**Hand-over note: case handling at the end of a packing line**

The customer runs its own palletising cells and pays for its own repairs. It needs a multi-cup vacuum gripper for collaborative arms, to lift cardboard cases from above. We expect to sell 200 a year.

**The job**
- Lift one case of up to 30 kg, or two of 15 kg side by side, set down one after the other.
- An emergency stop while lowering adds 2.5 g to gravity.
- Cases lifted in pairs are 275 x 220 mm each, and a single case is at least as large as a pair. The gripper must stay inside 550 x 220 mm, because it works beside stacked neighbours.
- Case tops bulge and sag by up to 15 mm. Tape ends and flaps spoil the seal here and there, and that must not lose the case.
- Grip within 0.25 s of contact. The controller must know whether each case is held.
- A power cut must not drop a case.

**The arm**
- Flange to ISO 9409-1-80-6-M8: 80 mm bolt circle, 50 H7 recess, 8 mm pin.
- At most 5 kg, and at most 170 mm from the arm's face to the case.
- One 12 mm air hose brings dry, filtered air at 6.5 bar, with peaks to 8. The cell can spare 550 L/min of free air.
- 24 V DC, 4.8 W at most, through an M8 eight-pin lead.

**Surroundings and upkeep**
- 10 to 50 °C, with carton dust.
- The customer's fitter must change worn cups without tools, and clean whatever dust can clog with the gripper still on the arm.

**Price and making**
It is a middle-priced product: cost counts, but a stopped line costs more. We are a small machining shop that buys in its pneumatics. One fitter assembles by hand, and any special tooling must pay for itself on 200 a year.

**Design reasoning**

**What an emergency stop asks of each half**

30 kg at 3.5 g is 1,030 N. With two cases, each half carries 515 N. A paired case has its centre 137.5 mm from the arm's axis, so once the first case is down, the second tilts the flange with 515 x 0.1375 = 71 N m. Each half therefore needs its own vacuum, and the frame must take a one-sided load.

**Many small cups**

Two rows of four 100 mm cups would fit the 550 x 220 mm limit. One tape end under one of them would cost a quarter of that half's area. I take three rows of eight 52 mm cups, where one bad seal costs a twelfth. Pitches of 62.5 and 71 mm give 489.5 x 194 mm over the lips.

Flat cups can't follow a 15 mm sag. Bellows of 2.5 folds give 19 mm of travel, but they swing more under sideways motion.

Evenly shared, a cup carries 43 N. A paired case's centre lies 12.5 mm outboard of its cups' centre, which raises the outer ones to 53 N. Over a 2,124 mm² lip that needs 25 kPa. Each fitting has a 1 mm restrictor, so an open cup leaks at most 0.785 mm² x 198 m/s = 9.3 L/min. A 1.5 mm one would let through 21, too much when a whole column is open.

**Making vacuum in the head**

Holding 25 kPa against about 3 L/s of leakage, spoiled seals included, takes 75 W of pumping. An electric pump is out at 4.8 W. Ejectors in the arm's cabinet would work, but 5 m of 8 mm bore hose adds 0.25 L to a half that holds about 0.4 L, and slows the grip. So the ejectors go inside.

One ejector for both halves would need vacuum valves large enough for the whole suction flow, or the released half would bleed the other. Two ejectors need valves only in their air supply. Each 1.95 mm nozzle passes 2.99 mm² x 198 m/s x 7.5 = 266 L/min ideally, and about 240 with losses. I estimate 90% vacuum and 170 to 185 L/min of suction through the ducts. No rig has measured that yet.

Each nozzle is pressed into its diffuser to form a cartridge, which slides into an aluminium block on two O-rings. One plate holds both cartridges. The nozzle is brass and the diffuser aluminium, both turned.

**Valves that fail toward holding**

Each half has a suction valve that is open at rest and a blow-off valve that is shut at rest. Losing 24 V leaves the ejectors running. The price is that idling uses current. The valves are bought and pilot-operated: a 1 W coil opens the pilot, and supply air pushes the 6 mm spool with 28 mm² x 0.65 MPa = 18 N over 5 mm.

Four coils at 42 mA and two vacuum sensors at 15 mA draw 198 mA. A junction board fuses each line and joins them to the eight-core lead.

**One plate as manifold and beam**

Twenty-four tubes and their fittings would be slow to assemble and hard to search for leaks. Instead, two chambers 4 mm deep are milled into the top of one 6061-T6 plate, each sealed by a 2 mm cord and a laser-cut lid. Posts and islands hold the lids up against the vacuum. Zone 2's ejector draws through a slot in its lid. Zone 1's draws through a 10 mm tube to a port block on the other lid.

The plate is 6.5 mm thick, with port bosses and 5 mm ribs reaching 6.5 mm below it. The worst bending is just outboard of the supports: 37 N m over a section modulus of 500 mm³ gives 74 MPa, against a yield of about 275.

**Carrying the load past the covers**

Load-bearing covers would have to stay on whenever the gripper is on the arm. Four aluminium hexagon columns on a 115 mm square join the cup plate to a 10 mm top plate instead. With one case hanging, a column pulls 515 x 195 / 115 / 2 = 437 N, little for its M8 screws. Two of them bend the top plate at the flange's screws with 2 x 437 x 0.0385 = 34 N m, which over at least 1,000 mm³ gives 34 MPa. One column is stouter, so the top plate fits one way only.

The flange is 100 mm across and 25 mm thick, turned and then milled. Air crosses it in a straight 9 mm bore, and an outside hose takes it down to the generator. Flange and top plate can then come off without breaking an internal air joint.

**Making 200 a year**

At this volume the plates and blocks are milled, the round pieces turned and the sheets laser-cut, all without special tooling. The covers are the exception. They are large and curved, and moulded ABS, moulds included, is estimated at under half the cost of powder-printed covers. Moulding asks for an even 2.5 mm wall, 3 degrees of draft on the end walls and thin ribs. ABS grows more than aluminium: 208 mm between screws x 40 K x 67 millionths = 0.56 mm. The M4 screws therefore pass through 5 mm holes.

**Assembly, and reaching things later**

1. Pins, seals, lids and standoffs go onto the cup plate.
2. The generator is built on the bench, joined to the port block by its tube, and both are screwed down from below.
3. Board, leads and columns follow, then the flange with its top plate.
4. The control lead is plugged in from the end. The covers slide on from the ends, and hose, fittings and cups come last.

To mount the gripper, the two middle cups pull off and a long 6 mm key goes up through the cup plate to four captive M8 screws. Cups push over barbs, so they change by hand. Each cup fitting holds a mesh screen, open to a brush once its cup is off. To clean the ejectors, the generator's elbow is released with a fork, four screws come out and the cover over the generator slides off on the arm. Two screws then free the retainer, and the cartridges draw out with their silencers.

**Check against the brief**

- **30 kg, or two of 15 kg, with 2.5 g added:** the frame holds by calculation. The grip of soft bellows on real cartons, and of cups on their barbs, is to be tested.
- **Separate set-down and held signals:** set-down met, with one vacuum circuit and one sensor per case. The held signal is to be tested. Twelve open cups take only 12 x 0.785 mm² x 198 m/s = 112 L/min, so an empty half reads about 90 x (1 - 112/170) = 31 kPa. That is more than the 25 that holds a case, so the controller's threshold starts at 50 kPa. There an ejector draws 170 x (1 - 50/90) = 76 L/min, well under what an empty half leaks.
- **550 x 220 mm:** met, 489.5 x 194 mm.
- **170 mm to the case:** met, 153 mm with the bellows free. The upright inlet elbow stands 18.5 mm above the arm's face and only 3.5 mm outside the flange's circle. On a wider wrist it must be swung aside.
- **5 kg:** met, 4.2 kg.
- **Arm flange and M8 lead:** met, with four M8 screws on the 80 mm circle, a 49.95 mm pilot for the 50 H7 recess, an 8 mm pin and an eight-pin M8 plug.
- **15 mm of unevenness:** met on travel for a single case, 19 mm. A bulging case beside a sagging one can differ by 15 + 15 = 30 mm, which is missed. The customer is still to be asked whether such pairs occur; if they do, the cups need longer bellows. Sealing on a slope is to be tested.
- **Spoiled seals:** to be tested. Three open cups take 3 x 0.785 mm² x 198 m/s = 28 L/min of the 76 drawn at 50 kPa, leaving 48 for the carton's own leakage. That must pass the nine sealed cups' restrictors too, behind which the cups should then hold about 34 kPa. If the three open cups are the whole outer column, the next column carries 117 N a cup and needs 55 kPa. With 1.5 mm restrictors the open cups would take 63 of the 66 L/min drawn there, and almost no suction would be left. With 1 mm ones the chamber can go down to 61 kPa, where the ejector draws 170 x (1 - 61/90) = 55 L/min. That leaves 27 for the carton, about what nine restrictors pass from cups at 55 kPa. Whether real cartons leak less than that is unknown, so until it is tested I don't count on holding a case through an emergency stop with a whole outer column open. Grip time and the clogging of such small holes need testing too. The screens are drawn with 2.2 mm openings, which let through grains that block a 1 mm hole, so the ones bought must have a mesh of 0.5 mm or finer. A blocked hole is cleared with a thin wire on the arm, once cup and screen are off.
- **0.25 s:** to be tested. Drawing 0.4 L down by 25 kPa removes 0.1 L. Twelve restrictors pass at most 112 L/min, or 1.9 L/s, so that takes 0.05 s, perhaps twice that as the flow falls off, plus the valve's own time.
- **550 L/min at 6.5 bar:** met, 532 L/min for both nozzles even without losses. A peak to 8 bar raises the likely 480 L/min to 480 x 9 / 7.5 = 576 while it lasts. That is over 550, so a regulator set to 6.5 bar comes with the gripper, in a kit for the cell's air line. With only 6.5 bar ahead of it, it has no pressure to spare, and what its loss and that of the kit's non-return valve cost the ejectors is to be checked.
- **8 bar:** met on wall thickness in flange and block, with 0.8 MPa x 8.3 / 3.7 = 1.8 MPa at the worst place, beside the flange's ports; the air fittings are rated for 10. The valves' rating is to be confirmed.
- **4.8 W:** met at 24 V with all four valves on, 198 mA x 24 V = 4.75 W. A supply that runs 3% high would already exceed it, so the controller must blow off one half at a time. Three valves and the sensors draw 156 mA x 24 V = 3.74 W.
- **Power cut:** met while air lasts, missed after that if the arm has no backup power. The gripper itself has no reservoir or non-return valve, so lost air drops the case. The cell must keep people from under it. The kit for the air line therefore also holds a pressure switch, a non-return valve and a 50 L receiver, and the arm is to set the case down as soon as air or mains fails. The switch opens at 5.5 bar. From there down to 4 bar the receiver gives 50 x 1.5 = 75 L of free air, or 9 s at 480 L/min. Lowering gently takes only about 25 / 3.5 = 7 kPa in the cups; whether the ejectors still hold that at 4 bar is to be tested. Backup power for the arm is the customer's to provide, and whether its arms have it is still to be asked. The model shows neither that nor the kit. The gripper isn't released for an arm until its backup power is confirmed.
- **10 to 50 °C:** met for the covers' growth; the bought pieces' ratings are to be confirmed.
- **Upkeep on the arm:** met for cups, screens and cartridges, missed for the chambers. Dust that settles there, and the chamber seals, are laid open only with the top plate, the board and both blocks off. For the dust, the fitter must unscrew the cup fittings and vacuum through their ports; how much that leaves behind is to be tried. If it is too much, the lids need cleaning hatches within reach on the arm.
- **Price:** not costed as a whole, and the kit for the air line comes on top. That the moulds pay for themselves on 200 a year is only estimated, and needs quotes before they are ordered.

Sideways acceleration on the bellows isn't worked out and belongs in the first lift tests.

design.py (build123d, millimetres) builds the pieces and their assembly, and ends with product, the parts list, where each made piece names the folder of its shop programs. Its other words: bodies: what moves as one, the first standing still; joins: how the copies of a body hold; joints: a tree, each at 0 in the pose drawn; holds_by: the pair that keeps a setting, or hand, or load; springs: their two ends; cables: drawn only; order: each copy with the way it comes from, and how far; show: about six seconds of the product at work; stands: false if it is held, hung or bolted down; mounted: what a wall, door or bench holds; hosted: borne by the machine named in part_of; part_of: the larger machine; carries: the load of its use; yearly: how many are made in a year; spec: the ratings, loads, sizes and flows of such a product; drives: what moves each axis; tools: tool points with their payload. Part 1 of 2:

FILE: design.py
"""Two-zone vacuum gripper with 24 bellows cups and its own ejectors.

x runs along the tool toward zone 2, z is up, and the free lips stand on z = 0.
"""
import functools
import math

from build123d import *


# Threads: major diameter, pitch, tap drill
M3, M4, M5, M6, M8 = (3, 0.5, 2.5), (4, 0.7, 3.3), (5, 0.8, 4.2), (6, 1, 5), (8, 1.25, 6.8)
M8_FINE, M12_FINE, M14_FINE = (8, 1, 7), (12, 1, 11), (14, 1, 13)
G14, G38 = (13.16, 1.337, 11.8), (16.66, 1.337, 15.25)  # ISO 228 G1/4 and G3/8
M4_CLEAR, M6_CLEAR, M8_CLEAR = 4.5, 6.6, 9
DRILL_POINT = 118
LEAD = 0.5  # lead-in at seats and pilots
PRESS = 0.02  # interference of steel pins
GRIP = 0.04

# Cups
PITCH_X, PITCH_Y, COLUMNS, ROWS = 62.5, 71, 8, 3
LIP_D, FOLD_D, WAIST_D, NECK_D, CUP_H = 52, 45, 28, 27, 39
LIP_H, FOLD_Z, FOLD_PITCH, NECK_Z, FOLD_R = 9, 14.5, 11.8, 33, 1.3
CUP_WALL, CUP_STROKE = 1.6, 19
FITTING_H, FITTING_RIM, FITTING_TOP_D, FITTING_AF, FITTING_LEDGE = 5, 2.3, 20, 21, 0.6
FITTING_THREAD, FITTING_KEY, BARB_D, BARB_L, RESTRICTOR_D = 6, 6, 16, 8, 1
SCREEN_D, SCREEN_T, FITTING_RING = 12, 0.6, (14, 1.5)

# Cup plate; its top face is PLATE_Z above the lips
BOSS_D, BOSS_Z = 22, CUP_H + FITTING_H
PLATE_X, PLATE_Y, PLATE_R, PLATE_T, PLATE_Z = 234.5, 86.5, 14, 6.5, 57  # x and y are half sizes
PLATE_H = PLATE_Z - BOSS_Z
RIB_W, RIB_R, PORT_TAP, PORT_DRILL = 5, 9, 8, 10
CHAMBER_X0, CHAMBER_X1, CHAMBER_DEPTH, CHAMBER_R = 22.5, 219, 4, 6
CORD_D, GROOVE_W, GROOVE_DEPTH, GROOVE_OFFSET = 2, 2.8, 1.5, 3
ACCESS_D, BAY_X, BAY_W, SUPPORT_BAY_W = 9, 54, 21, 32  # the chambers go round the key's way to the robot screws, and round the supports
ISLAND_X, ISLAND_Y, ISLAND_D, ISLAND_RING = 96.5, 19, 16, (8, CORD_D)  # the blocks' screws and pins pass the chambers here
POST_X, POST_D = (135, 177), 12
LID_T, LID_X0, LID_X1, LID_Y, LID_CORNER, LID_R, LID_SUPPORT_D = 2, 4, 232, 85, 19, 3, 19.5
DECK_Z = PLATE_Z + LID_T
LID_SCREW_X, LID_SCREW_PITCH, LID_SCREW_Y, LID_SCREW_END = 65, 70, 80, 227

# Covers
COVER_X, COVER_Y, SKIRT_Z, TOP_Z, SEAM = 238.5, 91, 52.5, 128, 0.3
SHOULDER_X, SLOPE, LEAN = 83, 23.2, 10
SHOULDER_R, EDGE_R, CORNER_R, TIP_R = 40, 10, 17, 2
WALL, COVER_RIB_W, COVER_RIB_Y, COVER_RIB_H, RIB_NOSE, TIE_W, RIM_X, ROOT_R = 2.5, 1.5, 60, 5, 30, 2.2, 32, 0.8
DRAFT, RIB_DRAFT = 3, 0.5  # on upright walls, and on ribs and screw wells
SEAM_SCREW, SCALLOP_D, WELL_R = (19.5, 76.5), 10, 0.5
SEAM_SEAT_Z, COVER_HOLE = DECK_Z + 2, 5  # the holes let the covers grow with heat
CORNER_SCREW, CORNER_BORE, CORNER_SEAT_Z = (227.5, 81), 8.5, 60.5
HOOD_X, HOOD_R, HOOD_BLEND, HOOD_EDGE_R, OUTLET_D = 211.5, 14.5, 3, 2, 10
EJECTOR_Y, EJECTOR_Z = 12, 78
APRON_X, APRON_Y, APRON_SLOPE = 235, 30, 9
INLET_X, INLET_Z, INLET_TILT = 140, 105, 28
COWL_X, COWL_R, COWL_WALL, WINDOW_X, WINDOW_Y, WINDOW_R = 126.5, 12.5, 2, 151.5, 22, (8, 11)
TROUGH_D = 15.6  # a dip in the window's lip, through which the elbow is drawn out of its fitting

# Top plate and supports
TOP_W, SUPPORT_XY, TOP_BORE, TOP_BORE_DEPTH = 136, 57.5, 14, 5.2
TOP_R = TOP_W / 2 - SUPPORT_XY
TOP_T, TOP_POCKET, TOP_POCKET_AT = 10, (80, 20, 6), 54.5
SUPPORT, KEY_SUPPORT = (14, 13.5), (16, 15.5)  # across flats, and spigot; one stouter support lets the top plate on one way only
SUPPORT_END, SUPPORT_TAP, SUPPORT_SEAT, FOOT_PLAY, HEAD_PLAY = 3, 19.5, 2, 0.1, 0.3
SUPPORT_Z = PLATE_Z - SUPPORT_SEAT
SUPPORT_L = TOP_Z - TOP_T + SUPPORT_SEAT - SUPPORT_Z

# Flange: ISO 9409-1-80-6-M8 toward the robot
FLANGE_D, FLANGE_T, FLANGE_FLAT, FLANGE_PORT_Z = 100, 25, 47.5, 13
ROBOT_PCD, ROBOT_ANGLES, ROBOT_SCREW_L, ROBOT_SCREW_PROUD = 80, (30, 150, 210, 330), 40, 14
PILOT_D, PILOT_BORE, PILOT_H, PILOT_FROM, PILOT_TO = 49.95, 41, 4, -60, 37  # for the arm's 50 H7 recess
PIN_D, PIN_L, PIN_PROUD, RETAINER_D, RETAINER_T = 8, 14, 4, 12, 1
WASHER_D, WASHER_T, WASHER_SEAT_D, HEAD_CLEAR = 12.7, 2, 14, 15
WASHER_SEAT = FLANGE_T + ROBOT_SCREW_PROUD - ROBOT_SCREW_L + WASHER_T
PIN_DEPTH = PIN_L - PIN_PROUD + 1.5
SPIGOT_D, SPIGOT_H, SPIGOT_BORE = 23.95, 3, 24
DOWEL_D, DOWEL_L, DOWEL_X, DOWEL_IN, DOWEL_DEPTH, DOWEL_CLEAR = 5, 14, -25, 8, 9.5, 5.2
RELIEF_AT, RELIEF_D, RELIEF_DEPTH = 17, 17.5, 21
FLANGE_PCD, FLANGE_ANGLES, FLANGE_TAP, FLANGE_SCREW_BORE = 76, (60, 120, 240, 300), 12, (11, 4)
AIR_D, AIR_TAP, AIR_DRILL = 9, 10.7, 13
CABLE_X, CABLE_POCKET, CABLE_HOLE, OUTLET_TAP = 26, (20, 14, 20), 16, 9  # the control lead's plug passes all of them
BUSH_SEAT, BUSH_BORE = (19, 1.2), 13

# Elbows for 12 mm tube, hose and cable outlet
HOSE_D, HOSE_BORE, HOSE_INSERT = 12, 8, 20
ELBOW_AF, ELBOW_HEX_H, ELBOW_THREAD, ELBOW_AXIS = 20, 4.5, 8, 15.5
ELBOW_LEG_D, ELBOW_SOCKET_D, ELBOW_COLLAR_D, ELBOW_STEP, ELBOW_REACH = 15, 19, 17, 10.5, 30.5
ELBOW_SWING = 97  # to either side, until the inlet elbow lies on the top plate
HOSE_BEND, HOSE_HANDLES = (73, 65, 153), (65, 68)  # no bend is tighter than the tube's 35 mm
OUTLET_COLLAR_D, OUTLET_COLLAR, OUTLET_LEAD_D, OUTLET_CAP_D, OUTLET_CAP, OUTLET_L = 18, 3, 7.5, 11.5, 4, 23

# Generator block, with x counted back from its front face and z up from the lid
BLOCK_X, BLOCK_L, BLOCK_W, BLOCK_H, BLOCK_STEP = 102, 73, 48, 56, (16, 28)
WEB_X, WEB_W, WEB_R = -39, 16, 9
NOSE_X, NOSE_W = -62, 26  # the key to the robot screws passes on either side of this nose
EJECTOR_H, GALLERY_H = EJECTOR_Z - DECK_Z, INLET_Z - DECK_Z
CARTRIDGE_D, CARTRIDGE_DEPTH, INLET_BORE, INLET_DEPTH = 14, 24, 8, 42
SUCTION_X, SUCTION_D, RISER_D, JET_D = -15, 8, 5, 1.5
GALLERY_DEPTH, RISER_H = 50, GALLERY_H + 2
PLUG_L, PLUG_GAUGE, PLUG_TAPER, PLUG_IN, PLUG_TAP, PLUG_WELL = 8, 4, 16, 5, 9, (9, 7)  # DIN 906 M8x1; its well keeps it clear of the gasket
DUCT_W, DUCT_DEPTH, DUCT_SLOT = 8, 9, 8
TUBE_H, TUBE_TAP, TUBE_DRILL, NOSE_DRILL = 11, 9.7, 13, 15.5
FOOT_TAP, RETAINER_SCREW_Z = 9, 9
BLOCK_PIN_X, BLOCK_PIN_D, BLOCK_PIN_L, BLOCK_PIN_IN, BLOCK_PIN_DEPTH, BLOCK_PIN_PLAY = 46, 4, 10, 2.5, 4, 0.03  # the block lifts off its pins under the top plate
GASKET_T, GASKET_SEAT, GASKET_LAND, GASKET_PLAY = 3, 2, 3.8, 0.3
SENSOR_AT, SENSOR_D, SENSOR_H, SENSOR_THREAD, SENSOR_TAP = (SUCTION_X, 8), 13, 24, 5, 6.5

# Port block of zone 1 and its tube
PORT_X, PORT_L, PORT_W, PORT_H, PORT_D, PORT_RISE, PORT_SEAT_D = -ISLAND_X, 24, 48, 20, 9, 14, 18
TUBE_D, TUBE_BORE = 10, 7
TUBE_FITTING = dict(tube=TUBE_D, d=16.8, height=21, insert=21, af=17)
SUPPLY_FITTING = dict(tube=HOSE_D, d=19, height=24, insert=23, key=8)  # round, so that it clears the cowl at whatever angle it comes tight
PUSH_IN_THREAD, COLLAR_H, RELEASE_GAP = 7, 3, 4

# Ejector cartridge, with z running along the air stream
# At 6.5 bar it should use 240 L/min and reach 90 % or more; it draws 200 L/min at most at its windows, and 170 to 185 through the ducts
SLIDE_PLAY, RING_CORD, RING_DEPTH, RING_GROOVE = 0.06, 1.5, 1.15, 2
NOZZLE_D, NOZZLE_FEED_D, NOZZLE_SPIGOT, NOZZLE_FLANGE, NOZZLE_PILOT, NOZZLE_TIP = 1.95, 4, 7, 1.5, 4, 13.5
NOZZLE_TIP_D, NOZZLE_EXIT_D, NOZZLE_FLARE, NOZZLE_ROOT_D, NOZZLE_FEED_L = 4.4, 3.2, 14, 7, 13
NOZZLE_PRESS = 0.03  # the nozzle is pressed into the diffuser, and comes out of the block with it
MIXER_BORE, MIXER_DEPTH, ENTRY_L, THROAT_D, EXIT_D, CONE_L = 10, 11.5, 6, 5.8, 8, 20
DIFFUSER_SEAT, DIFFUSER_L, DIFFUSER_THREAD, DIFFUSER_RING_Z, DIFFUSER_FLAT = 22.3, 60, 24, 17, 5
SUCTION_WAIST_D, SUCTION_WAIST, SUCTION_WINDOW = 12, (4, 12), 7
SILENCER_D, SILENCER_BORE, SILENCER_L = 19, 9, 92
KEEPER_W, KEEPER_H, KEEPER_T, KEEPER_R, KEEPER_HOLE, KEEPER_TAP = 44, 28, 2, 4, 12.5, 7.5

# Solenoid valves
VALVE_L, VALVE_W, VALVE_H, COIL_L = 34, 16, 20, 24
VALVE_PORT_X, VALVE_PORT_D, VALVE_SCREW, VALVE_TAP = 5, 4.5, (11, 5.2), 6
VALVE_GASKET_T, VALVE_GASKET_SEAT, PLUG_X, PLUG_PROUD = 1, 0.8, -37, 4
SPOOL_D, SPOOL_STROKE, SPOOL_WAIST, SPOOL_LANDS = 6, 5, 14.5, (6, 3)
SUCTION_VALVE_X, BLOW_VALVE_X = SUPPORT_XY - BLOCK_X, SUCTION_X - VALVE_PORT_X  # a suction valve's screws pass either side of the support
FEED_X = SUCTION_VALVE_X - VALVE_PORT_X

# Junction board
BOARD_L, BOARD_W, BOARD_T, BOARD_R, BOARD_HOLE = 56, 84, 1.6, 3, 4.3  # it lies between the key's ways to the robot screws
STANDOFF_X, STANDOFF_H, STANDOFF_AF, STANDOFF_THREAD = 11.5, 30, 7, 8
BOARD_Z = DECK_Z + STANDOFF_H
SOCKET_PITCH, SOCKET_W, SOCKET_H, PLUG_H = 2.5, 5.75, 7, 10  # JST XH
CONTROL_SOCKET, CONTROL_PLUG, CONTROL_PLUG_IN = (4.05, 13.25, 4.25), (5.7, 11.25, 4.15), 3.2  # JST GH, 8 poles, side entry
CONTROL_X, VALVE_SOCKET_X, VALVE_SOCKET_Y, SENSOR_SOCKET = -27, 22, (21, 7), (-22, 24)

UP = (Align.CENTER, Align.CENTER, Align.MIN)
DOWN = (Align.CENTER, Align.CENTER, Align.MAX)
SIDES = (-1, 1)


def sin(degrees):
    return math.sin(math.radians(degrees))


def cos(degrees):
    return math.cos(math.radians(degrees))


def tan(degrees):
    return math.tan(math.radians(degrees))


def polar(radius, angles):
    return [(radius * cos(a), radius * sin(a)) for a in angles]


def quartet(x, y):
    return [(x, -y), (x, y), (-x, y), (-x, -y)]


def facing(point, normal, x_dir=None):
    """A place on a face, with z along the face's normal."""
    return Location(Plane(point, x_dir=x_dir, z_dir=normal))


def slope_z(x, wall=0):
    return TOP_Z - (x - SHOULDER_X) * tan(SLOPE) - wall / cos(SLOPE)


def side_y(z, wall=0):
    return COVER_Y - (z - SKIRT_Z) * tan(LEAN) - wall / cos(LEAN)


ROW_Y = [(k - (ROWS - 1) / 2) * PITCH_Y for k in range(ROWS)]
COLUMN_X = [(k - (COLUMNS - 1) / 2) * PITCH_X for k in range(COLUMNS)]
CUPS = [(x, y) for x in COLUMN_X for y in ROW_Y]  # the first twelve are zone 1
SUPPORTS = quartet(SUPPORT_XY, SUPPORT_XY)
SUPPORT_KINDS = [(SUPPORTS[:3], SUPPORT), (SUPPORTS[3:], KEY_SUPPORT)]
POSTS = [(x, s * PITCH_Y / 2) for x in POST_X for s in SIDES]  # of zone 2
ISLANDS = quartet(ISLAND_X, ISLAND_Y)
STANDOFFS = quartet(STANDOFF_X, PITCH_Y / 2)
SEAM_SCREWS, CORNER_SCREWS = quartet(*SEAM_SCREW), quartet(*CORNER_SCREW)
ROBOT_SCREWS, FLANGE_SCREWS = polar(ROBOT_PCD / 2, ROBOT_ANGLES), polar(FLANGE_PCD / 2, FLANGE_ANGLES)
BAY_Y = ROBOT_SCREWS[0][1]
LID_SCREWS = [*(p for k in range(3) for p in quartet(LID_SCREW_X + k * LID_SCREW_PITCH, LID_SCREW_Y)), *quartet(LID_SCREW_END, PITCH_Y / 2), *quartet(BAY_X, BAY_Y)[2:]]
BLOCK_SCREWS, BLOCK_PINS = [ISLANDS[0], (BAY_X, BAY_Y), *ISLANDS[2:]], [ISLANDS[1], (BLOCK_PIN_X, BAY_Y)]  # two screws for each block, and the generator's pins
FEET, PIN_HOLES = ([(x - BLOCK_X, y) for x, y in places] for places in (BLOCK_SCREWS[:2], BLOCK_PINS))
PORT_FEET = [(0, s * ISLAND_Y) for s in SIDES]
COVER_BOSSES = [(SEAM_SCREW, SCALLOP_D, DECK_Z, SEAM_SEAT_Z), (CORNER_SCREW, CORNER_BORE, PLATE_Z, CORNER_SEAT_Z)]  # place, well, foot, screw seat


def valve_screws(x, z, side):
    """A valve's two screws on the generator block's side, as (x, z)."""
    return [(x + s * VALVE_SCREW[0], z + s * side * VALVE_SCREW[1]) for s in SIDES]


def bore(d, depth, lead=0, point=False):
    """Cuts a hole down from the current places; a drilled one ends in the drill's point."""
    Cylinder(d / 2, depth, align=DOWN, mode=Mode.SUBTRACT)
    if point:
        with Locations((0, 0, -depth)):
            Cone(0, d / 2, d / 2 / tan(DRILL_POINT / 2), align=DOWN, mode=Mode.SUBTRACT)
    if lead:
        Cone(d / 2, d / 2 + lead, lead, align=DOWN, mode=Mode.SUBTRACT)


def pilot_depth(thread, depth):
    return round(depth + 2.5 * thread[1], 1)


def tapped(thread, depth, drilled=None):
    """Cuts a blind thread; with `drilled`, its pilot hole has a flat bottom at that depth."""
    bore(thread[2], drilled or pilot_depth(thread, depth), point=not drilled)
    bore(thread[0], depth)


def turned(*points, rounds=()):
    """The half section (r, z) of a round piece; rounds lists (corner, radius)."""
    with BuildSketch(Plane.XZ) as section:
        with BuildLine():
            Polyline(*points, close=True)
        make_face()
        for corner, radius in rounds:
            fillet(section.vertices().sort_by_distance((*corner, 0))[0], radius)
    return section.sketch


# Cup plate, lids and seals


def rib_outline():
    """One row of port bosses, strung on its rib."""
    with BuildSketch() as row:
        Rectangle(COLUMN_X[-1] - COLUMN_X[0], RIB_W)
        with Locations([(x, 0) for x in COLUMN_X]):
            Circle(BOSS_D / 2)
        fillet([v for v in row.vertices() if abs(abs(v.Y) - RIB_W / 2) < 1e-3], RIB_R)
    return row.sketch


def chamber_outline():
    """Zone 2's chamber, with bays for the supports and for the key to the robot screws."""
    with BuildSketch() as chamber:
        with Locations(((CHAMBER_X0 + CHAMBER_X1) / 2, 0)):
            Rectangle(CHAMBER_X1 - CHAMBER_X0, 2 * PITCH_Y)
        with Locations([(SUPPORT_XY, s * PITCH_Y) for s in SIDES]):
            SlotCenterToCenter(2 * (PITCH_Y - SUPPORT_XY), SUPPORT_BAY_W, rotation=90, mode=Mode.SUBTRACT)
        with Locations([(0, s * BAY_Y) for s in SIDES]):
            SlotCenterToCenter(2 * BAY_X, BAY_W, mode=Mode.SUBTRACT)
        fillet([v for v in chamber.vertices() if abs(v.Y) > PITCH_Y - 1 or v.X < CHAMBER_X0 + 1], CHAMBER_R)
    return chamber.sketch


def chamber_floor():
    """The chamber less its islands, and the posts that keep the lid from caving in."""
    chamber = chamber_outline()
    with BuildSketch() as floor:
        add(chamber)
        with Locations(POSTS):
            Circle(POST_D / 2, mode=Mode.SUBTRACT)
        with Locations(ISLANDS[:2]):
            Circle(ISLAND_D / 2, mode=Mode.SUBTRACT)
    return floor.sketch


def cord_outline(out=0):
    """The middle line of the seal round zone 2's chamber, or a line `out` beside it."""
    chamber = chamber_outline()
    with BuildSketch() as cord:
        add(chamber)
        offset(amount=GROOVE_OFFSET + out)
    return cord.sketch


def make_cup_plate():
    rib, chamber = rib_outline(), chamber_floor()
    groove = cord_outline(GROOVE_W / 2) - cord_outline(-GROOVE_W / 2)
    with BuildPart() as plate:
        with BuildSketch():
            RectangleRounded(2 * PLATE_X, 2 * PLATE_Y, PLATE_R)
        extrude(amount=-PLATE_T)
        with BuildSketch():
            with Locations([(0, y) for y in ROW_Y]):
                add(rib)
        extrude(amount=-PLATE_H)
        with BuildSketch():  # two chambers
            add(chamber)
            mirror(about=Plane.YZ)
        extrude(amount=-CHAMBER_DEPTH, mode=Mode.SUBTRACT)
        with BuildSketch():  # seal grooves
            add(groove)
            mirror(about=Plane.YZ)
            with Locations(ISLANDS):
                Circle((sum(ISLAND_RING) + GROOVE_W) / 2)
                Circle((sum(ISLAND_RING) - GROOVE_W) / 2, mode=Mode.SUBTRACT)
        extrude(amount=-GROOVE_DEPTH, mode=Mode.SUBTRACT)
        with Locations([facing((x, y, -PLATE_H), (0, 0, -1)) for x, y in CUPS]):
            tapped(G14, PORT_TAP, PORT_DRILL)  # G1/4 cup ports, which open into the chambers
        for places, (_, spigot) in SUPPORT_KINDS:
            with Locations(places):
                bore(spigot + FOOT_PLAY, SUPPORT_SEAT, LEAD)
                bore(M8_CLEAR, PLATE_T)
        with Locations(ROBOT_SCREWS):  # a long 6 mm key goes up through these
            bore(ACCESS_D, PLATE_T)
        with Locations(BLOCK_SCREWS):
            bore(M4_CLEAR, PLATE_T)
        with Locations(BLOCK_PINS):
            bore(BLOCK_PIN_D - PRESS, PLATE_T)
        with Locations(LID_SCREWS + STANDOFFS + SEAM_SCREWS + CORNER_SCREWS):
            bore(M4[0], PLATE_T)
    return plate.part


def lid_outline(zone):
    """A lid with its screw holes; zone 1 lies toward -x and zone 2 toward +x."""
    way, duct = SIDES[zone - 1], duct_outline(zone)
    with BuildSketch() as lid:
        with Locations((way * (LID_X0 + LID_X1) / 2, 0)):
            Rectangle(LID_X1 - LID_X0, 2 * LID_Y)
        chamfer([v for v in lid.vertices() if abs(v.X) > LID_X0 + 1], LID_CORNER)  # room for the cover's bosses
        fillet(lid.vertices(), LID_R)
        for places, d in ((LID_SCREWS + STANDOFFS + SEAM_SCREWS + BLOCK_SCREWS + BLOCK_PINS, M4_CLEAR), (ROBOT_SCREWS, ACCESS_D + LEAD), (SUPPORTS, LID_SUPPORT_D)):
            with Locations([p for p in places if p[0] * way > 0]):
                Circle(d / 2, mode=Mode.SUBTRACT)
        if zone == 1:
            with Locations((PORT_X, 0)):
                Circle(PORT_D / 2, mode=Mode.SUBTRACT)
        else:
            with Locations((BLOCK_X, 0)):
                add(duct, mode=Mode.SUBTRACT)
    return lid.sketch


def lid(zone):
    outline = lid_outline(zone)
    with BuildPart() as sheet:
        extrude(outline, amount=LID_T)
    return sheet.part


def make_zone_1_lid():
    return lid(1)


def make_zone_2_lid():
    return lid(2)


def make_chamber_seal():
    path = cord_outline().wire()
    with BuildPart() as cord:
        with BuildSketch(Plane(path @ 0, z_dir=path % 0)):
            Circle(CORD_D / 2)
        sweep(path=path)
    return cord.part


def o_ring(inside, cord):
    with BuildPart() as ring:
        Torus((inside + cord) / 2, cord / 2)
    return ring.part


# Supports, top plate and flange


def hexagon_support(af, spigot):
    with BuildPart() as support:
        Cylinder(spigot / 2, SUPPORT_L, align=UP)
        chamfer(support.edges().filter_by(GeomType.CIRCLE), LEAD)
        with BuildSketch(Plane.XY.offset(SUPPORT_END)):
            RegularPolygon(af / 2, 6, major_radius=False)
        extrude(amount=SUPPORT_L - 2 * SUPPORT_END)
        with Locations(facing((0, 0, 0), (0, 0, -1)), Location((0, 0, SUPPORT_L))):
            tapped(M8, SUPPORT_TAP)
    return support.part


def make_support():
    return hexagon_support(*SUPPORT)


def make_key_support():
    return hexagon_support(*KEY_SUPPORT)


def top_pocket_outline():
    with BuildSketch() as pockets:
        with PolarLocations(TOP_POCKET_AT, 4):
            RectangleRounded(TOP_POCKET[1], TOP_POCKET[0], CHAMBER_R)
    return pockets.sketch


def make_top_plate():
    pockets = top_pocket_outline()
    with BuildPart() as plate:
        with BuildSketch():
            RectangleRounded(TOP_W, TOP_W, TOP_R)
        extrude(amount=TOP_T)
        extrude(pockets, amount=TOP_POCKET[2], mode=Mode.SUBTRACT)
        with Locations((0, 0, TOP_T)):
            bore(SPIGOT_BORE, TOP_T, LEAD)
            with Locations(SUPPORTS):
                bore(TOP_BORE, TOP_BORE_DEPTH)
                bore(M8_CLEAR, TOP_T)
            with Locations(ROBOT_SCREWS):
                bore(HEAD_CLEAR, TOP_T)
            with Locations((CABLE_X, 0)):
                bore(*BUSH_SEAT)
                bore(CABLE_HOLE, TOP_T)
            with Locations((DOWEL_X, 0)):
                bore(DOWEL_CLEAR, TOP_T, LEAD)
        for places, (_, spigot) in SUPPORT_KINDS:
            with Locations([facing((x, y, 0), (0, 0, -1)) for x, y in places]):
                bore(spigot + HEAD_PLAY, SUPPORT_SEAT, LEAD)
        with Locations([facing((x, y, 0), (0, 0, -1)) for x, y in FLANGE_SCREWS]):
            bore(*FLANGE_SCREW_BORE)
            bore(M6_CLEAR, TOP_T)
    return plate.part


def pilot_outline():
    """The two segments that centre the flange in the arm's recess."""
    width = (PILOT_D - PILOT_BORE) / 2
    with BuildSketch() as segments:
        with BuildLine():
            arc = CenterArc((0, 0), (PILOT_BORE + width) / 2, PILOT_FROM, PILOT_TO - PILOT_FROM)
        SlotArc(arc, width)
        mirror(about=Plane.YZ)
    return segments.sketch


FLANGE_FACES = [(0, -1, 0), (0, 1, 0), (1, 0, 0)]  # air in, air out, control lead


def on_flange(normal, z=0, x_dir=None):
    return facing(Vector(normal) * FLANGE_FLAT + (0, 0, z + FLANGE_PORT_Z), normal, x_dir)


def make_flange():
    segments = pilot_outline()
    with BuildPart() as flange:
        Cylinder(SPIGOT_D / 2, SPIGOT_H, align=DOWN)
        chamfer(flange.faces().sort_by(Axis.Z)[0].edges(), LEAD)
        Cylinder(FLANGE_D / 2, FLANGE_T, align=UP)
        with BuildSketch(Plane.XY.offset(FLANGE_T)):
            add(segments)
        extrude(amount=PILOT_H)
        with Locations([on_flange(normal) for normal in FLANGE_FACES]):
            Box(FLANGE_D, FLANGE_D, FLANGE_D, align=UP, mode=Mode.SUBTRACT)
        with Locations([on_flange(normal) for normal in FLANGE_FACES[:2]]):
            tapped(G38, AIR_TAP, AIR_DRILL)
            bore(AIR_D, FLANGE_FLAT)
        with Locations(on_flange(FLANGE_FACES[2])):
            tapped(M14_FINE, OUTLET_TAP, FLANGE_FLAT - CABLE_X)
        with Locations((0, 0, FLANGE_T)):
            with Locations(ROBOT_SCREWS):
                bore(M8_CLEAR, FLANGE_T)
                bore(RETAINER_D, RETAINER_T)
            with Locations((-ROBOT_PCD / 2, 0)):
                bore(PIN_D - PRESS, PIN_DEPTH, point=True)
        with Locations(facing((0, 0, 0), (0, 0, -1), (1, 0, 0))):  # the underside
            with Locations(ROBOT_SCREWS):
                bore(WASHER_SEAT_D, WASHER_SEAT)
            with Locations(FLANGE_SCREWS):
                tapped(M6, FLANGE_TAP)
            with Locations((DOWEL_X, 0)):
                bore(DOWEL_D - PRESS, DOWEL_DEPTH, point=True)
            with Locations(quartet(RELIEF_AT, RELIEF_AT)):
                bore(RELIEF_D, RELIEF_DEPTH)
        with BuildSketch():  # the control lead turns down in this pocket
            with Locations((CABLE_X, 0)):
                SlotOverall(*CABLE_POCKET[:2])
        extrude(amount=CABLE_POCKET[2], mode=Mode.SUBTRACT)
    return flange.part


# Covers


def leaning_walls(low, wall):
    high = TOP_Z + WALL
    with BuildSketch(Plane.YZ) as section:
        Polygon((-side_y(low, wall), low), (side_y(low, wall), low), (side_y(high, wall), high), (-side_y(high, wall), high), align=None)
    return section.sketch


def roof(wall):
    """Flat top, shoulder and slope, with the round edges along both sides."""
    low, far = SKIRT_Z - 3 * EDGE_R, COVER_X + 2 * EDGE_R
    section = leaning_walls(low, wall)
    with BuildPart() as block:
        with BuildSketch(Plane.XZ) as side:
            Polygon((0, low), (far, low), (far, slope_z(far, wall)), (SHOULDER_X - wall * tan(SLOPE / 2), TOP_Z - wall), (0, TOP_Z - wall), align=None)
            fillet(side.vertices().group_by(Axis.Y)[-1].sort_by(Axis.X)[-1], SHOULDER_R - wall)
        extrude(amount=2 * COVER_Y, both=True)
        extrude(section, amount=far, mode=Mode.INTERSECT)
        fillet([e for e in block.edges() if e.bounding_box().size.X > 1 and e.center().Z > SKIRT_Z], EDGE_R - wall)
    return block.part


@functools.cache
def cover_body(wall):
    """The outside of a cover, or with a wall the room in it."""
    low = SKIRT_Z - wall
    section, top = leaning_walls(low, wall), roof(wall)
    with BuildPart() as body:
        extrude(section, amount=COVER_X + WALL)
        split(bisect_by=Plane((COVER_X - wall, 0, SKIRT_Z), z_dir=(cos(DRAFT), 0, sin(DRAFT))), keep=Keep.BOTTOM)
        fillet([e for e in body.faces().sort_by(Axis.X)[-1].edges() if e.bounding_box().size.Z > 1], CORNER_R - wall)
        add(top, mode=Mode.INTERSECT)
        fillet(body.faces().sort_by(Axis.X)[-1].edges().sort_by(Axis.Z)[-1], max(TIP_R - wall, ROOT_R))
    return body.part


def hood_front(wall):
    return Plane((HOOD_X - wall, 0, EJECTOR_Z), z_dir=(cos(DRAFT), 0, sin(DRAFT)))


def hood_section(wall):
    half, top = EJECTOR_Y + HOOD_R - wall, EJECTOR_Z + HOOD_R - wall
    with BuildSketch(Plane.YZ.offset(WINDOW_X)) as section:
        Polygon(*((s * (half + (EJECTOR_Z - z) * tan(DRAFT)), z) for s, z in ((-1, DECK_Z), (1, DECK_Z), (1, top), (-1, top))), align=None)
        fillet(section.vertices().group_by(Axis.Y)[-1], HOOD_R - wall)
    return section.sketch


def apron(wall):
    """The scoop in front of the exhaust outlets, or with a wall what the room loses to it."""
    floor = Plane((APRON_X, 0, slope_z(APRON_X) - wall), z_dir=(sin(APRON_SLOPE), 0, cos(APRON_SLOPE)))
    with BuildPart() as scoop:
        with BuildSketch(Plane.YZ.offset(COVER_X + WALL)):
            Polygon(*((s * (APRON_Y + wall + (z - DECK_Z) * tan(DRAFT)), z) for s, z in ((-1, SKIRT_Z), (1, SKIRT_Z), (1, INLET_Z), (-1, INLET_Z))), align=None)
        extrude(amount=WINDOW_X - COVER_X)
        split(bisect_by=hood_front(wall))
        split(bisect_by=floor)
        if not wall:
            fillet([e for e in scoop.edges() if e.center().X < COVER_X and e.center().Z < INLET_Z - 1], TIP_R)
    return scoop.part


def on_slope(edges, x0, x1):
    """The edges between x0 and x1 at which something rises from the middle of the slope."""
    return [e for e in edges if abs(e.center().Z - slope_z(e.center().X)) < 1e-3 and x0 < e.center().X < x1 and abs(e.center().Y) < APRON_Y]


def hooded_body():
    """The outside of zone 2's cover, with the exhaust hood, and the cowl and window at the air inlet."""
    body, section, scoop = cover_body(0), hood_section(0), apron(0)
    above = Plane.XY.offset(INLET_Z + COWL_R + 1)
    sunk = above.origin.Z - slope_z(WINDOW_X, 2 * WALL)
    with BuildPart() as hooded:
        add(body)
        extrude(section, amount=HOOD_X + 2 * HOOD_BLEND - WINDOW_X)
        fillet(on_slope(hooded.edges(), WINDOW_X, HOOD_X + HOOD_BLEND), HOOD_BLEND)
        add(scoop, mode=Mode.SUBTRACT)
        fillet([e for e in hooded.edges() if abs(hood_front(0).to_local_coords(e.center()).Z) < 1e-3 and e.center().Z > EJECTOR_Z], HOOD_EDGE_R)
        with Locations(facing((COWL_X + 2 * WALL, 0, INLET_Z), (1, 0, 0))):
            Cylinder(COWL_R, INLET_X - BLOCK_X, align=DOWN)
        fillet(on_slope(hooded.edges(), BLOCK_X, COWL_X + WALL), HOOD_BLEND)
        with BuildSketch(above) as window:
            with Locations(((COWL_X + WINDOW_X) / 2, 0)):
                Rectangle(WINDOW_X - COWL_X, 2 * WINDOW_Y)
            fillet(window.vertices().group_by(Axis.X)[-1], WINDOW_R[1])
            fillet(window.vertices().group_by(Axis.X)[0], WINDOW_R[0])
        extrude(amount=-sunk, taper=DRAFT, mode=Mode.SUBTRACT)
        with Locations(facing((INLET_X, 0, INLET_Z), (-1, 0, 0))):
            bore(TROUGH_D, HOSE_INSERT)
    return hooded.part


def hooded_room():
    room, section, scoop = cover_body(WALL), hood_section(WALL), apron(WALL)
    with BuildPart() as hooded:
        add(room)
        extrude(section, amount=HOOD_X - WINDOW_X)
        add(scoop, mode=Mode.SUBTRACT)
        with Locations(facing((INLET_X, 0, INLET_Z), (1, 0, 0))):
            Cylinder(COWL_R - COWL_WALL, INLET_X - BLOCK_X, align=DOWN)
    return hooded.part


def flared(d, height, mode=Mode.ADD):
    """A round boss or well that widens upward."""
    Cone(d / 2, d / 2 + height * tan(RIB_DRAFT), height, align=UP, mode=mode)


def cover_fittings():
    # Screw bosses, ribs and the rim round the top plate
    inside, rim = cover_body(WALL / 2), SEAM + COVER_RIB_W
    with BuildPart() as fittings:
        for side in SIDES:
            with BuildSketch(Plane((SHOULDER_X, side * COVER_RIB_Y, TOP_Z), z_dir=(sin(SLOPE), 0, cos(SLOPE)), x_dir=(cos(SLOPE), 0, -sin(SLOPE)))):
                Rectangle((HOOD_X - SHOULDER_X) / cos(SLOPE), COVER_RIB_W, align=(Align.MIN, Align.CENTER))
            extrude(amount=-WALL - COVER_RIB_H, taper=2 * RIB_DRAFT)
        split(bisect_by=Plane((SHOULDER_X, 0, TOP_Z), z_dir=(cos(RIB_NOSE), 0, sin(RIB_NOSE))))  # the ribs' upper ends run out, so that the core draws
        for (x, y), d, foot, _ in COVER_BOSSES:
            with Locations([(x, s * y, foot) for s in SIDES]):
                flared(d + 2 * COVER_RIB_W, TOP_Z - foot)
        with BuildSketch(Plane.XY.offset(TOP_Z)):
            RectangleRounded(TOP_W + 2 * rim, TOP_W + 2 * rim, TOP_R + rim)
            split(bisect_by=Plane.YZ.offset(RIM_X))
        extrude(amount=-WALL - COVER_RIB_H, taper=RIB_DRAFT)
        with BuildSketch(Plane.XY.offset(TOP_Z)):  # ties each long boss to the side wall
            with Locations([(SEAM_SCREW[0], s * COVER_Y) for s in SIDES]):
                Rectangle(TIE_W, 2 * (COVER_Y - SEAM_SCREW[1]))
        extrude(amount=DECK_Z + WALL - TOP_Z, taper=RIB_DRAFT)
        add(inside, mode=Mode.INTERSECT)
    return fittings.part


@functools.cache
def cover_outside(zone):
    """All that shows of a cover, with the wells of its screws; both covers are drawn toward +x."""
    body = hooded_body() if zone == 2 else cover_body(0)
    with BuildPart() as outside:
        add(body)
        for (x, y), d, foot, seat in COVER_BOSSES:
            with Locations([(x, s * y, seat) for s in SIDES]):
                flared(d, TOP_Z - foot, Mode.SUBTRACT)
            off_well = lambda p: math.hypot(p.X - x, abs(p.Y) - y) - d / 2 - (p.Z - seat) * tan(RIB_DRAFT)
            fillet([e for e in outside.edges() if e.geom_type != GeomType.LINE and e.center().Z > seat + LEAD and abs(off_well(e.center())) < 1e-3], WELL_R)
        split(bisect_by=Plane.YZ.offset(SEAM / 2))
    return outside.part


def cover(zone):
    outside, inside, fittings = cover_outside(zone), hooded_room() if zone == 2 else cover_body(WALL), cover_fittings()
    with BuildPart() as room:
        add(inside)
        add(fittings, mode=Mode.SUBTRACT)
    with BuildPart() as shell:
        add(outside)
        add(room.part, mode=Mode.SUBTRACT)
        with BuildSketch(Plane.XY.offset(TOP_Z)):
            RectangleRounded(TOP_W + 2 * SEAM, TOP_W + 2 * SEAM, TOP_R + SEAM)
        extrude(amount=-TOP_T, taper=-RIB_DRAFT, mode=Mode.SUBTRACT)
        for (x, y), _, foot, seat in COVER_BOSSES:
            with Locations([(x, s * y, seat) for s in SIDES]):
                bore(COVER_HOLE, seat - foot)
    return shell.part


def make_zone_1_cover():
    half = cover(1)
    with BuildPart() as shell:
        mirror(half, about=Plane.YZ)
    return shell.part


def make_zone_2_cover():
    half = cover(2)
    with BuildPart() as shell:
        add(half)
        with Locations([facing((HOOD_X + 1, s * EJECTOR_Y, EJECTOR_Z), (1, 0, 0)) for s in SIDES]):
            bore(OUTLET_D, 2 * WALL)
    return shell.part


# Vacuum generator


def duct_outline(zone):
    """Zone 2's duct opens through its lid; zone 1's runs back, round the feed riser, to the tube."""
    with BuildSketch() as duct:
        if zone == 2:
            with Locations((SUCTION_X, EJECTOR_Y - DUCT_SLOT / 2)):
                SlotCenterToCenter(DUCT_SLOT, DUCT_W, rotation=90)
        else:
            with BuildLine() as middle:
                Line((SUCTION_X, -EJECTOR_Y), (FEED_X, -EJECTOR_Y))
                CenterArc((FEED_X, 0), EJECTOR_Y, 180, 90)
            SlotArc(middle.wire(), DUCT_W)
    return duct.sketch


def generator_seat(play=0):
    """The recess for the foam gasket, round both ducts."""
    with BuildSketch() as seat:
        with BuildLine():
            Polyline((FEED_X, -EJECTOR_Y), (SUCTION_X, -EJECTOR_Y), (SUCTION_X, EJECTOR_Y), (FEED_X - EJECTOR_Y, 0))
            CenterArc((FEED_X, 0), EJECTOR_Y, 180, 90)
        make_face()
        offset(amount=DUCT_W / 2 + GASKET_LAND - play)
    return seat.sketch


def nose_outline():
    """What is cut away on both sides of the nose that takes zone 1's tube."""
    with BuildSketch() as notches:
        with Locations([(NOSE_X, s * (NOSE_W + 3 * WEB_R) / 2) for s in SIDES]):
            RectangleRounded(3 * WEB_R, 3 * WEB_R, WEB_R, align=(Align.MAX, Align.CENTER))
    return notches.sketch


def web_outline():
    """What is cut away on both sides of the web that holds the feed riser."""
    with BuildSketch() as reliefs:
        with Locations([(WEB_X, s * (WEB_W + BLOCK_W - 2 * WEB_R + 6) / 2) for s in SIDES]):
            RectangleRounded(BLOCK_L + WEB_X + WEB_R + 3, BLOCK_W - 2 * WEB_R + 6, WEB_R, align=(Align.MAX, Align.CENTER))
    return reliefs.sketch


def make_generator_block():
    seat, reliefs, notches, ducts = generator_seat(), web_outline(), nose_outline(), duct_outline(1) + duct_outline(2)
    front, rear, below = (1, 0, 0), (-1, 0, 0), (0, 0, -1)
    with BuildPart() as block:
        Box(BLOCK_L, BLOCK_W, BLOCK_H, align=(Align.MAX, Align.CENTER, Align.MIN))
        with Locations((-BLOCK_L, 0, BLOCK_H)):
            Box(BLOCK_STEP[0], BLOCK_W, BLOCK_STEP[1], align=(Align.MIN, Align.CENTER, Align.MAX), mode=Mode.SUBTRACT)
        with BuildSketch(Plane.XY.offset(BLOCK_H)):
            add(reliefs)
        extrude(amount=-BLOCK_STEP[1], mode=Mode.SUBTRACT)
        extrude(notches, amount=BLOCK_H, mode=Mode.SUBTRACT)
        extrude(seat, amount=GASKET_SEAT, dir=(0, 0, 1), mode=Mode.SUBTRACT)
        extrude(ducts, amount=DUCT_DEPTH, dir=(0, 0, 1), mode=Mode.SUBTRACT)
        with Locations(facing((0, 0, GALLERY_H), front)):  # supply gallery
            tapped(G14, TUBE_TAP, TUBE_DRILL)
            bore(AIR_D, GALLERY_DEPTH, point=True)
        with Locations([facing((0, s * EJECTOR_Y, EJECTOR_H), front) for s in SIDES]):  # cartridge bores
            bore(CARTRIDGE_D, CARTRIDGE_DEPTH, LEAD)
            bore(INLET_BORE, INLET_DEPTH, point=True)
            with Locations((0, 0, -CARTRIDGE_DEPTH)):
                bore(INLET_BORE, LEAD, LEAD)
        with Locations([facing((0, 0, EJECTOR_H + s * RETAINER_SCREW_Z), front) for s in SIDES]):
            tapped(M4, KEEPER_TAP)
        with Locations(facing((-BLOCK_L, 0, TUBE_H), rear)):  # zone 1's tube
            tapped(G14, TUBE_TAP, NOSE_DRILL)
        with Locations([facing((SUCTION_X, s * EJECTOR_Y, 0), below) for s in SIDES]):
            bore(SUCTION_D, EJECTOR_H, point=True)
            bore(RISER_D, RISER_H, point=True)  # blow-off air comes down this way
        with Locations(facing((FEED_X, 0, 0), below)):  # feeds the suction valves; plugged below
            bore(M8_FINE[2], GALLERY_H, point=True)
            bore(M8_FINE[0], PLUG_WELL[1] + PLUG_TAP)
            bore(*PLUG_WELL)
        with Locations([facing((x, y, 0), below) for x, y in FEET]):
            tapped(M4, FOOT_TAP)
        with Locations([facing((x, y, 0), below) for x, y in PIN_HOLES]):
            bore(BLOCK_PIN_D + BLOCK_PIN_PLAY, BLOCK_PIN_DEPTH, LEAD, point=True)
        for side in SIDES:  # the valves' ports and screws, and the sensor's port
            y, out = side * BLOCK_W / 2, (0, side, 0)
            with Locations(facing((FEED_X, y, EJECTOR_H), out), facing((BLOW_VALVE_X - VALVE_PORT_X, y, GALLERY_H), out)):
                bore(VALVE_PORT_D, BLOCK_W / 2)
            with Locations(facing((SUCTION_VALVE_X + VALVE_PORT_X, y, EJECTOR_H), out)):
                bore(VALVE_PORT_D, BLOCK_W / 2 - EJECTOR_Y, point=True)
            with Locations(facing((SUCTION_X, y, GALLERY_H), out)):
                bore(VALVE_PORT_D, VALVE_PORT_D, point=True)
                bore(JET_D, BLOCK_W / 2 - EJECTOR_Y)
            screws = valve_screws(SUCTION_VALVE_X, EJECTOR_H, side) + valve_screws(BLOW_VALVE_X, GALLERY_H, side)
            with Locations([facing((x, y, z), out) for x, z in screws]):
                tapped(M3, VALVE_TAP)
            with Locations(facing((SENSOR_AT[0], y, SENSOR_AT[1]), out)):
                tapped(M5, SENSOR_TAP)
    return block.part


def generator_gasket_outline():
    seat, ducts = generator_seat(GASKET_PLAY), duct_outline(1) + duct_outline(2)
    with BuildSketch() as gasket:
        add(seat)
        add(ducts, mode=Mode.SUBTRACT)
    return gasket.sketch


def make_generator_gasket():
    outline = generator_gasket_outline()
    with BuildPart() as gasket:
        extrude(outline, amount=GASKET_T)
    return gasket.part


def make_port_block():
    with BuildPart() as block:
        Box(PORT_L, PORT_W, PORT_H, align=UP)
        with Locations(facing((PORT_L / 2, 0, TUBE_H), (1, 0, 0))):
            tapped(G14, TUBE_TAP, TUBE_DRILL)
        with Locations(facing((0, 0, 0), (0, 0, -1), (1, 0, 0))):
            bore(PORT_SEAT_D, GASKET_SEAT)
            bore(PORT_D, PORT_RISE, point=True)
            with Locations(PORT_FEET):
                tapped(M4, FOOT_TAP)
    return block.part


def port_gasket_outline():
    with BuildSketch() as gasket:
        Circle(PORT_SEAT_D / 2 - GASKET_PLAY)
        Circle(PORT_D / 2, mode=Mode.SUBTRACT)
    return gasket.sketch


def make_port_gasket():
    outline = port_gasket_outline()
    with BuildPart() as gasket:
        extrude(outline, amount=GASKET_T)
    return gasket.part


def make_drive_nozzle():
    spigot, flange, pilot = (INLET_BORE - SLIDE_PLAY) / 2, (CARTRIDGE_D - SLIDE_PLAY) / 2, (MIXER_BORE + NOZZLE_PRESS) / 2
    root, groove, step = INLET_BORE / 2 - RING_DEPTH, -NOZZLE_SPIGOT / 2, NOZZLE_FLANGE + NOZZLE_PILOT
    section = turned(
        (0, -NOZZLE_SPIGOT), (spigot - LEAD, -NOZZLE_SPIGOT), (spigot, LEAD - NOZZLE_SPIGOT),
        (spigot, groove - RING_GROOVE / 2), (root, groove - RING_GROOVE / 2), (root, groove + RING_GROOVE / 2), (spigot, groove + RING_GROOVE / 2),
        (spigot, 0), (flange - LEAD, 0), (flange, LEAD), (flange, NOZZLE_FLANGE), (pilot, NOZZLE_FLANGE), (pilot, step - LEAD), (pilot - LEAD, step),
        (NOZZLE_ROOT_D / 2, step), (NOZZLE_TIP_D / 2, NOZZLE_TIP), (0, NOZZLE_TIP))
    with BuildPart() as nozzle:
        revolve(section, axis=Axis.Z)
        with Locations(facing((0, 0, -NOZZLE_SPIGOT), (0, 0, -1))):
            bore(NOZZLE_FEED_D, NOZZLE_FEED_L, point=True)
        with Locations((0, 0, NOZZLE_TIP)):
            bore(NOZZLE_D, NOZZLE_TIP)
            Cone(0, NOZZLE_EXIT_D / 2, NOZZLE_EXIT_D / 2 / tan(NOZZLE_FLARE / 2), align=DOWN, mode=Mode.SUBTRACT)  # the jet expands here
    return nozzle.part


def make_diffuser():
    land, waist, root, tail = (CARTRIDGE_D - SLIDE_PLAY) / 2, SUCTION_WAIST_D / 2, CARTRIDGE_D / 2 - RING_DEPTH, M12_FINE[0] / 2
    section = turned(
        (0, 0), (land - LEAD, 0), (land, LEAD), (land, SUCTION_WAIST[0]), (waist, SUCTION_WAIST[0]), (waist, SUCTION_WAIST[1]), (land, SUCTION_WAIST[1]),
        (land, DIFFUSER_RING_Z - RING_GROOVE / 2), (root, DIFFUSER_RING_Z - RING_GROOVE / 2), (root, DIFFUSER_RING_Z + RING_GROOVE / 2), (land, DIFFUSER_RING_Z + RING_GROOVE / 2),
        (land, DIFFUSER_SEAT), (tail, DIFFUSER_SEAT), (tail, DIFFUSER_L - 2 * LEAD), (tail - 2 * LEAD, DIFFUSER_L), (0, DIFFUSER_L))
    with BuildPart() as diffuser:
        revolve(section, axis=Axis.Z)
        with Locations(facing((0, 0, 0), (0, 0, -1))):
            bore(MIXER_BORE, MIXER_DEPTH)
            bore(THROAT_D, DIFFUSER_L)
        with Locations((0, 0, MIXER_DEPTH)):  # the drawn air is led smoothly into the throat
            Cone(MIXER_BORE / 2, THROAT_D / 2, ENTRY_L, align=UP, mode=Mode.SUBTRACT)
        with Locations((0, 0, DIFFUSER_L)):
            Cone(THROAT_D / 2, EXIT_D / 2, CONE_L, align=DOWN, mode=Mode.SUBTRACT)
        with Locations(facing((0, 0, sum(SUCTION_WAIST) / 2), (1, 0, 0))):
            Cylinder(SUCTION_WINDOW / 2, CARTRIDGE_D, mode=Mode.SUBTRACT)
        with Locations((DIFFUSER_FLAT, 0, DIFFUSER_SEAT)):  # the flat turns the window to the suction hole, and holds against the silencer
            Box(CARTRIDGE_D, CARTRIDGE_D, DIFFUSER_L, align=(Align.MIN, Align.CENTER, Align.MIN), mode=Mode.SUBTRACT)
    return diffuser.part


def keeper_outline():
    with BuildSketch() as hole:
        Circle(KEEPER_HOLE / 2)
        split(bisect_by=Plane.XZ.offset(DIFFUSER_FLAT + (KEEPER_HOLE - M12_FINE[0]) / 2), keep=Keep.BOTTOM)
    with BuildSketch() as keeper:
        RectangleRounded(KEEPER_W, KEEPER_H, KEEPER_R)
        with Locations([(s * EJECTOR_Y, 0) for s in SIDES]):
            add(hole.sketch, mode=Mode.SUBTRACT)
        with Locations([(0, s * RETAINER_SCREW_Z) for s in SIDES]):
            Circle(M4_CLEAR / 2, mode=Mode.SUBTRACT)
    return keeper.sketch


def make_cartridge_retainer():
    outline = keeper_outline()
    with BuildPart() as keeper:
        extrude(outline, amount=KEEPER_T)
    return keeper.part


def board_outline():
    with BuildSketch() as board:
        RectangleRounded(BOARD_L, BOARD_W, BOARD_R)
        with Locations(STANDOFFS):
            Circle(BOARD_HOLE / 2, mode=Mode.SUBTRACT)
    return board.sketch


def make_junction_board():
    outline = board_outline()
    with BuildPart() as board:
        extrude(outline, amount=BOARD_T)
    return board.part


# Bought: cups


def fold_line(inset):
    """The bellows' outside from the lip up to the neck, or a line `inset` nearer the axis."""
    tip, waist = FOLD_D / 2 + 1.5 - inset, WAIST_D / 2 - 1.5 - inset
    return [(WAIST_D / 2 - inset, LIP_H), (tip, FOLD_Z), (waist, FOLD_Z + FOLD_PITCH / 2), (tip, FOLD_Z + FOLD_PITCH), (NECK_D / 2 - inset, NECK_Z)]


def make_cup_bellows():
    outside, inside = fold_line(0), fold_line(2 * CUP_WALL)
    neck = [(NECK_D / 2, CUP_H), (BARB_D / 2, CUP_H), (BARB_D / 2, NECK_Z)]
    section = turned(*outside, *neck, *inside[::-1], rounds=[(outside[1], FOLD_R), (outside[2], FOLD_R), (outside[3], FOLD_R), (outside[4], 2 * FOLD_R)])
    with BuildPart() as bellows:
        revolve(section, axis=Axis.Z)
    return bellows.part


def make_cup_lip():
    section = turned((LIP_D / 2 - 1.5, 0), (LIP_D / 2, 0), (LIP_D / 2, 1), (WAIST_D / 2 + 0.5, LIP_H - 1.5), (WAIST_D / 2, LIP_H),
                     (WAIST_D / 2 - 2 * CUP_WALL, LIP_H), (WAIST_D / 2 - 2 * CUP_WALL, LIP_H - 2))
    with BuildPart() as lip:
        revolve(section, axis=Axis.Z)
    return lip.part

def make_cup_fitting():
    neck, end = -FITTING_H - CUP_H + NECK_Z, -FITTING_H - BARB_L
    barb = turned((0, 0), (0, end), (BARB_D / 2 - LEAD, end), (BARB_D / 2 + 1, neck), (BARB_D / 2, neck), (BARB_D / 2, 0))
    head = turned((0, 0), (FITTING_TOP_D / 2, 0), (NECK_D / 2, FITTING_RIM - FITTING_H), (NECK_D / 2, -FITTING_H), (0, -FITTING_H))
    with BuildPart() as fitting:
        Cylinder(G14[0] / 2, FITTING_THREAD, align=UP)
        chamfer(fitting.faces().sort_by(Axis.Z)[-1].edges(), 0.8)
        revolve(head, axis=Axis.Z)
        with Locations([facing((0, s * FITTING_AF / 2, 0), (0, s, 0), (1, 0, 0)) for s in SIDES]):  # two flats
            Box(NECK_D, 2 * (FITTING_H - FITTING_LEDGE), NECK_D, align=UP, mode=Mode.SUBTRACT)
        revolve(barb, axis=Axis.Z)
        with BuildSketch():
            Circle((sum(FITTING_RING) + RING_GROOVE) / 2)
            Circle((sum(FITTING_RING) - RING_GROOVE) / 2, mode=Mode.SUBTRACT)
        extrude(amount=-RING_DEPTH, mode=Mode.SUBTRACT)
        with Locations(facing((0, 0, end), (0, 0, -1))):
            bore(SCREEN_D - GRIP, 2 * SCREEN_T)
            bore(SCREEN_D - 2, 5 * SCREEN_T)
            bore(RESTRICTOR_D, FITTING_THREAD - end)
        with BuildSketch(Plane.XY.offset(end)):  # it is screwed in by this socket, before its screen and its cup go on
            RegularPolygon(FITTING_KEY / 2, 6, major_radius=False)
        extrude(amount=FITTING_THREAD - end - 2, mode=Mode.SUBTRACT)
    return fitting.part


def make_cup_screen():
    with BuildPart() as screen:
        with BuildSketch():
            Circle(SCREEN_D / 2)
            with GridLocations(2.8, 2.8, 3, 3):  # the mesh
                Rectangle(2.2, 2.2, mode=Mode.SUBTRACT)
        extrude(amount=SCREEN_T)
    return screen.part


# Bought: air fittings, tubes, valves and silencers


def elbow_body(leg):
    """A push-in elbow about its corner: the leg points to -z and the tube comes from +x."""
    socket = turned((0, 0), (ELBOW_LEG_D / 2, 0), (ELBOW_LEG_D / 2, ELBOW_STEP - 2), (ELBOW_SOCKET_D / 2, ELBOW_STEP), (ELBOW_SOCKET_D / 2, ELBOW_REACH - 4),
                    (ELBOW_SOCKET_D / 2 - 1, ELBOW_REACH - COLLAR_H), (HOSE_D / 2 + 1, ELBOW_REACH - COLLAR_H), (HOSE_D / 2 + 1, ELBOW_REACH - 2),
                    (ELBOW_COLLAR_D / 2, ELBOW_REACH - 2), (ELBOW_COLLAR_D / 2, ELBOW_REACH - LEAD), (ELBOW_COLLAR_D / 2 - LEAD, ELBOW_REACH), (0, ELBOW_REACH))
    with BuildPart() as body:
        revolve(Rot(0, 90, 0) * socket, axis=Axis.X)
        Cylinder(ELBOW_LEG_D / 2, leg, align=DOWN)
        with BuildSketch():
            Circle(ELBOW_LEG_D / 2)
            split(bisect_by=Plane.YZ, keep=Keep.BOTTOM)
        revolve(axis=Axis.Y, revolution_arc=90)
        with Locations(facing((ELBOW_REACH, 0, 0), (1, 0, 0))):
            bore(HOSE_D - GRIP, HOSE_INSERT)
            bore(HOSE_BORE, ELBOW_REACH + 1)
        with Locations((0, 0, 1)):
            bore(HOSE_BORE + 0.4, leg + 1)
    return body.part


def make_flange_elbow_body():
    body = elbow_body(ELBOW_AXIS - ELBOW_HEX_H)
    with BuildPart() as elbow:
        add(body)
        with Locations((0, 0, ELBOW_HEX_H - ELBOW_AXIS)):
            Cylinder(ELBOW_SOCKET_D / 2, 1.5, align=UP)
            Cylinder(HOSE_BORE / 2 + 1.5, COLLAR_H, align=UP, mode=Mode.SUBTRACT)  # swivels on the stud
    return elbow.part


def make_flange_elbow_stud():
    with BuildPart() as stud:
        with BuildSketch():
            RegularPolygon(ELBOW_AF / 2, 6, major_radius=False)
        extrude(amount=ELBOW_HEX_H)
        Cone(ELBOW_SOCKET_D / 2 + ELBOW_HEX_H / tan(30), ELBOW_SOCKET_D / 2, ELBOW_HEX_H, align=UP, mode=Mode.INTERSECT)  # chamfers the corners
        Cylinder(G38[0] / 2, ELBOW_THREAD, align=DOWN)
        chamfer(stud.faces().sort_by(Axis.Z)[0].edges(), 0.8)
        Cylinder(HOSE_BORE / 2 + 1.5, ELBOW_HEX_H + COLLAR_H, align=UP)
        Cylinder(HOSE_BORE / 2 + 0.2, ELBOW_REACH, mode=Mode.SUBTRACT)
    return stud.part


def make_plug_in_elbow():
    stem = INLET_X - BLOCK_X - SUPPLY_FITTING["height"] - COLLAR_H + SUPPLY_FITTING["insert"]
    leg = stem - SUPPLY_FITTING["insert"] - RELEASE_GAP  # the collar stands clear of the cowl, and a release fork goes in before it
    body = elbow_body(leg)
    with BuildPart() as elbow:
        with Locations((0, 0, -leg)):
            Cylinder(HOSE_D / 2, stem - leg, align=DOWN)
            chamfer(elbow.faces().sort_by(Axis.Z)[0].edges(), LEAD)
            bore(HOSE_BORE + 0.4, stem)
        add(body)
    return elbow.part


def push_in_fitting(tube, d, height, insert, af=None, key=None):
    """Straight, G1/4; it is tightened by a hexagon `af` outside, or by a `key` inside."""
    with BuildPart() as fitting:
        Cylinder(d / 2, height, align=UP)
        Cylinder(G14[0] / 2, PUSH_IN_THREAD, align=DOWN)
        chamfer([*fitting.faces().sort_by(Axis.Z)[0].edges(), *fitting.faces().sort_by(Axis.Z)[-1].edges()], 0.8)
        with BuildSketch():
            RegularPolygon((af or key) / 2, 6, major_radius=False)
        if af:
            extrude(amount=2 * COLLAR_H)
        else:
            extrude(amount=PUSH_IN_THREAD, both=True, mode=Mode.SUBTRACT)
        with Locations((0, 0, height + COLLAR_H)):
            Cylinder(tube / 2 + 1, COLLAR_H, align=DOWN)
            Cylinder(tube / 2 + 2, COLLAR_H - 1, align=DOWN)  # release collar
            bore(tube - GRIP, insert)
            bore(0.75 * tube, height + COLLAR_H + PUSH_IN_THREAD if af else insert + 1)
    return fitting.part


# The elbows' corners: air inlet, flange outlet and generator inlet
ELBOW_Y, ELBOW_Z = FLANGE_FLAT + ELBOW_AXIS, TOP_Z + FLANGE_PORT_Z
SUPPLY_PLACE = facing((0, -ELBOW_Y, ELBOW_Z), (0, -1, 0), (0, 0, 1))
OUTLET_PLACE = facing((0, ELBOW_Y, ELBOW_Z), (0, 1, 0), (1, 0, 0))
INLET_WAY = Vector(0, cos(INLET_TILT), sin(INLET_TILT))
INLET_PLACE = facing((INLET_X, 0, INLET_Z), (1, 0, 0), INLET_WAY)


def make_hose():
    along = Vector(1, 0, 0)
    start, end = OUTLET_PLACE.position + along * ELBOW_REACH, INLET_PLACE.position + INLET_WAY * ELBOW_REACH
    with BuildPart() as hose:
        with BuildLine() as path:
            Line(start - along * HOSE_INSERT, start)
            Bezier(start, start + along * HOSE_HANDLES[0], HOSE_BEND, end + INLET_WAY * HOSE_HANDLES[1], end)
            Line(end, end - INLET_WAY * HOSE_INSERT)
        with BuildSketch(Plane(start - along * HOSE_INSERT, z_dir=along)):
            Circle(HOSE_D / 2)
            Circle(HOSE_BORE / 2, mode=Mode.SUBTRACT)
        sweep(path=path.wire())
    return hose.part
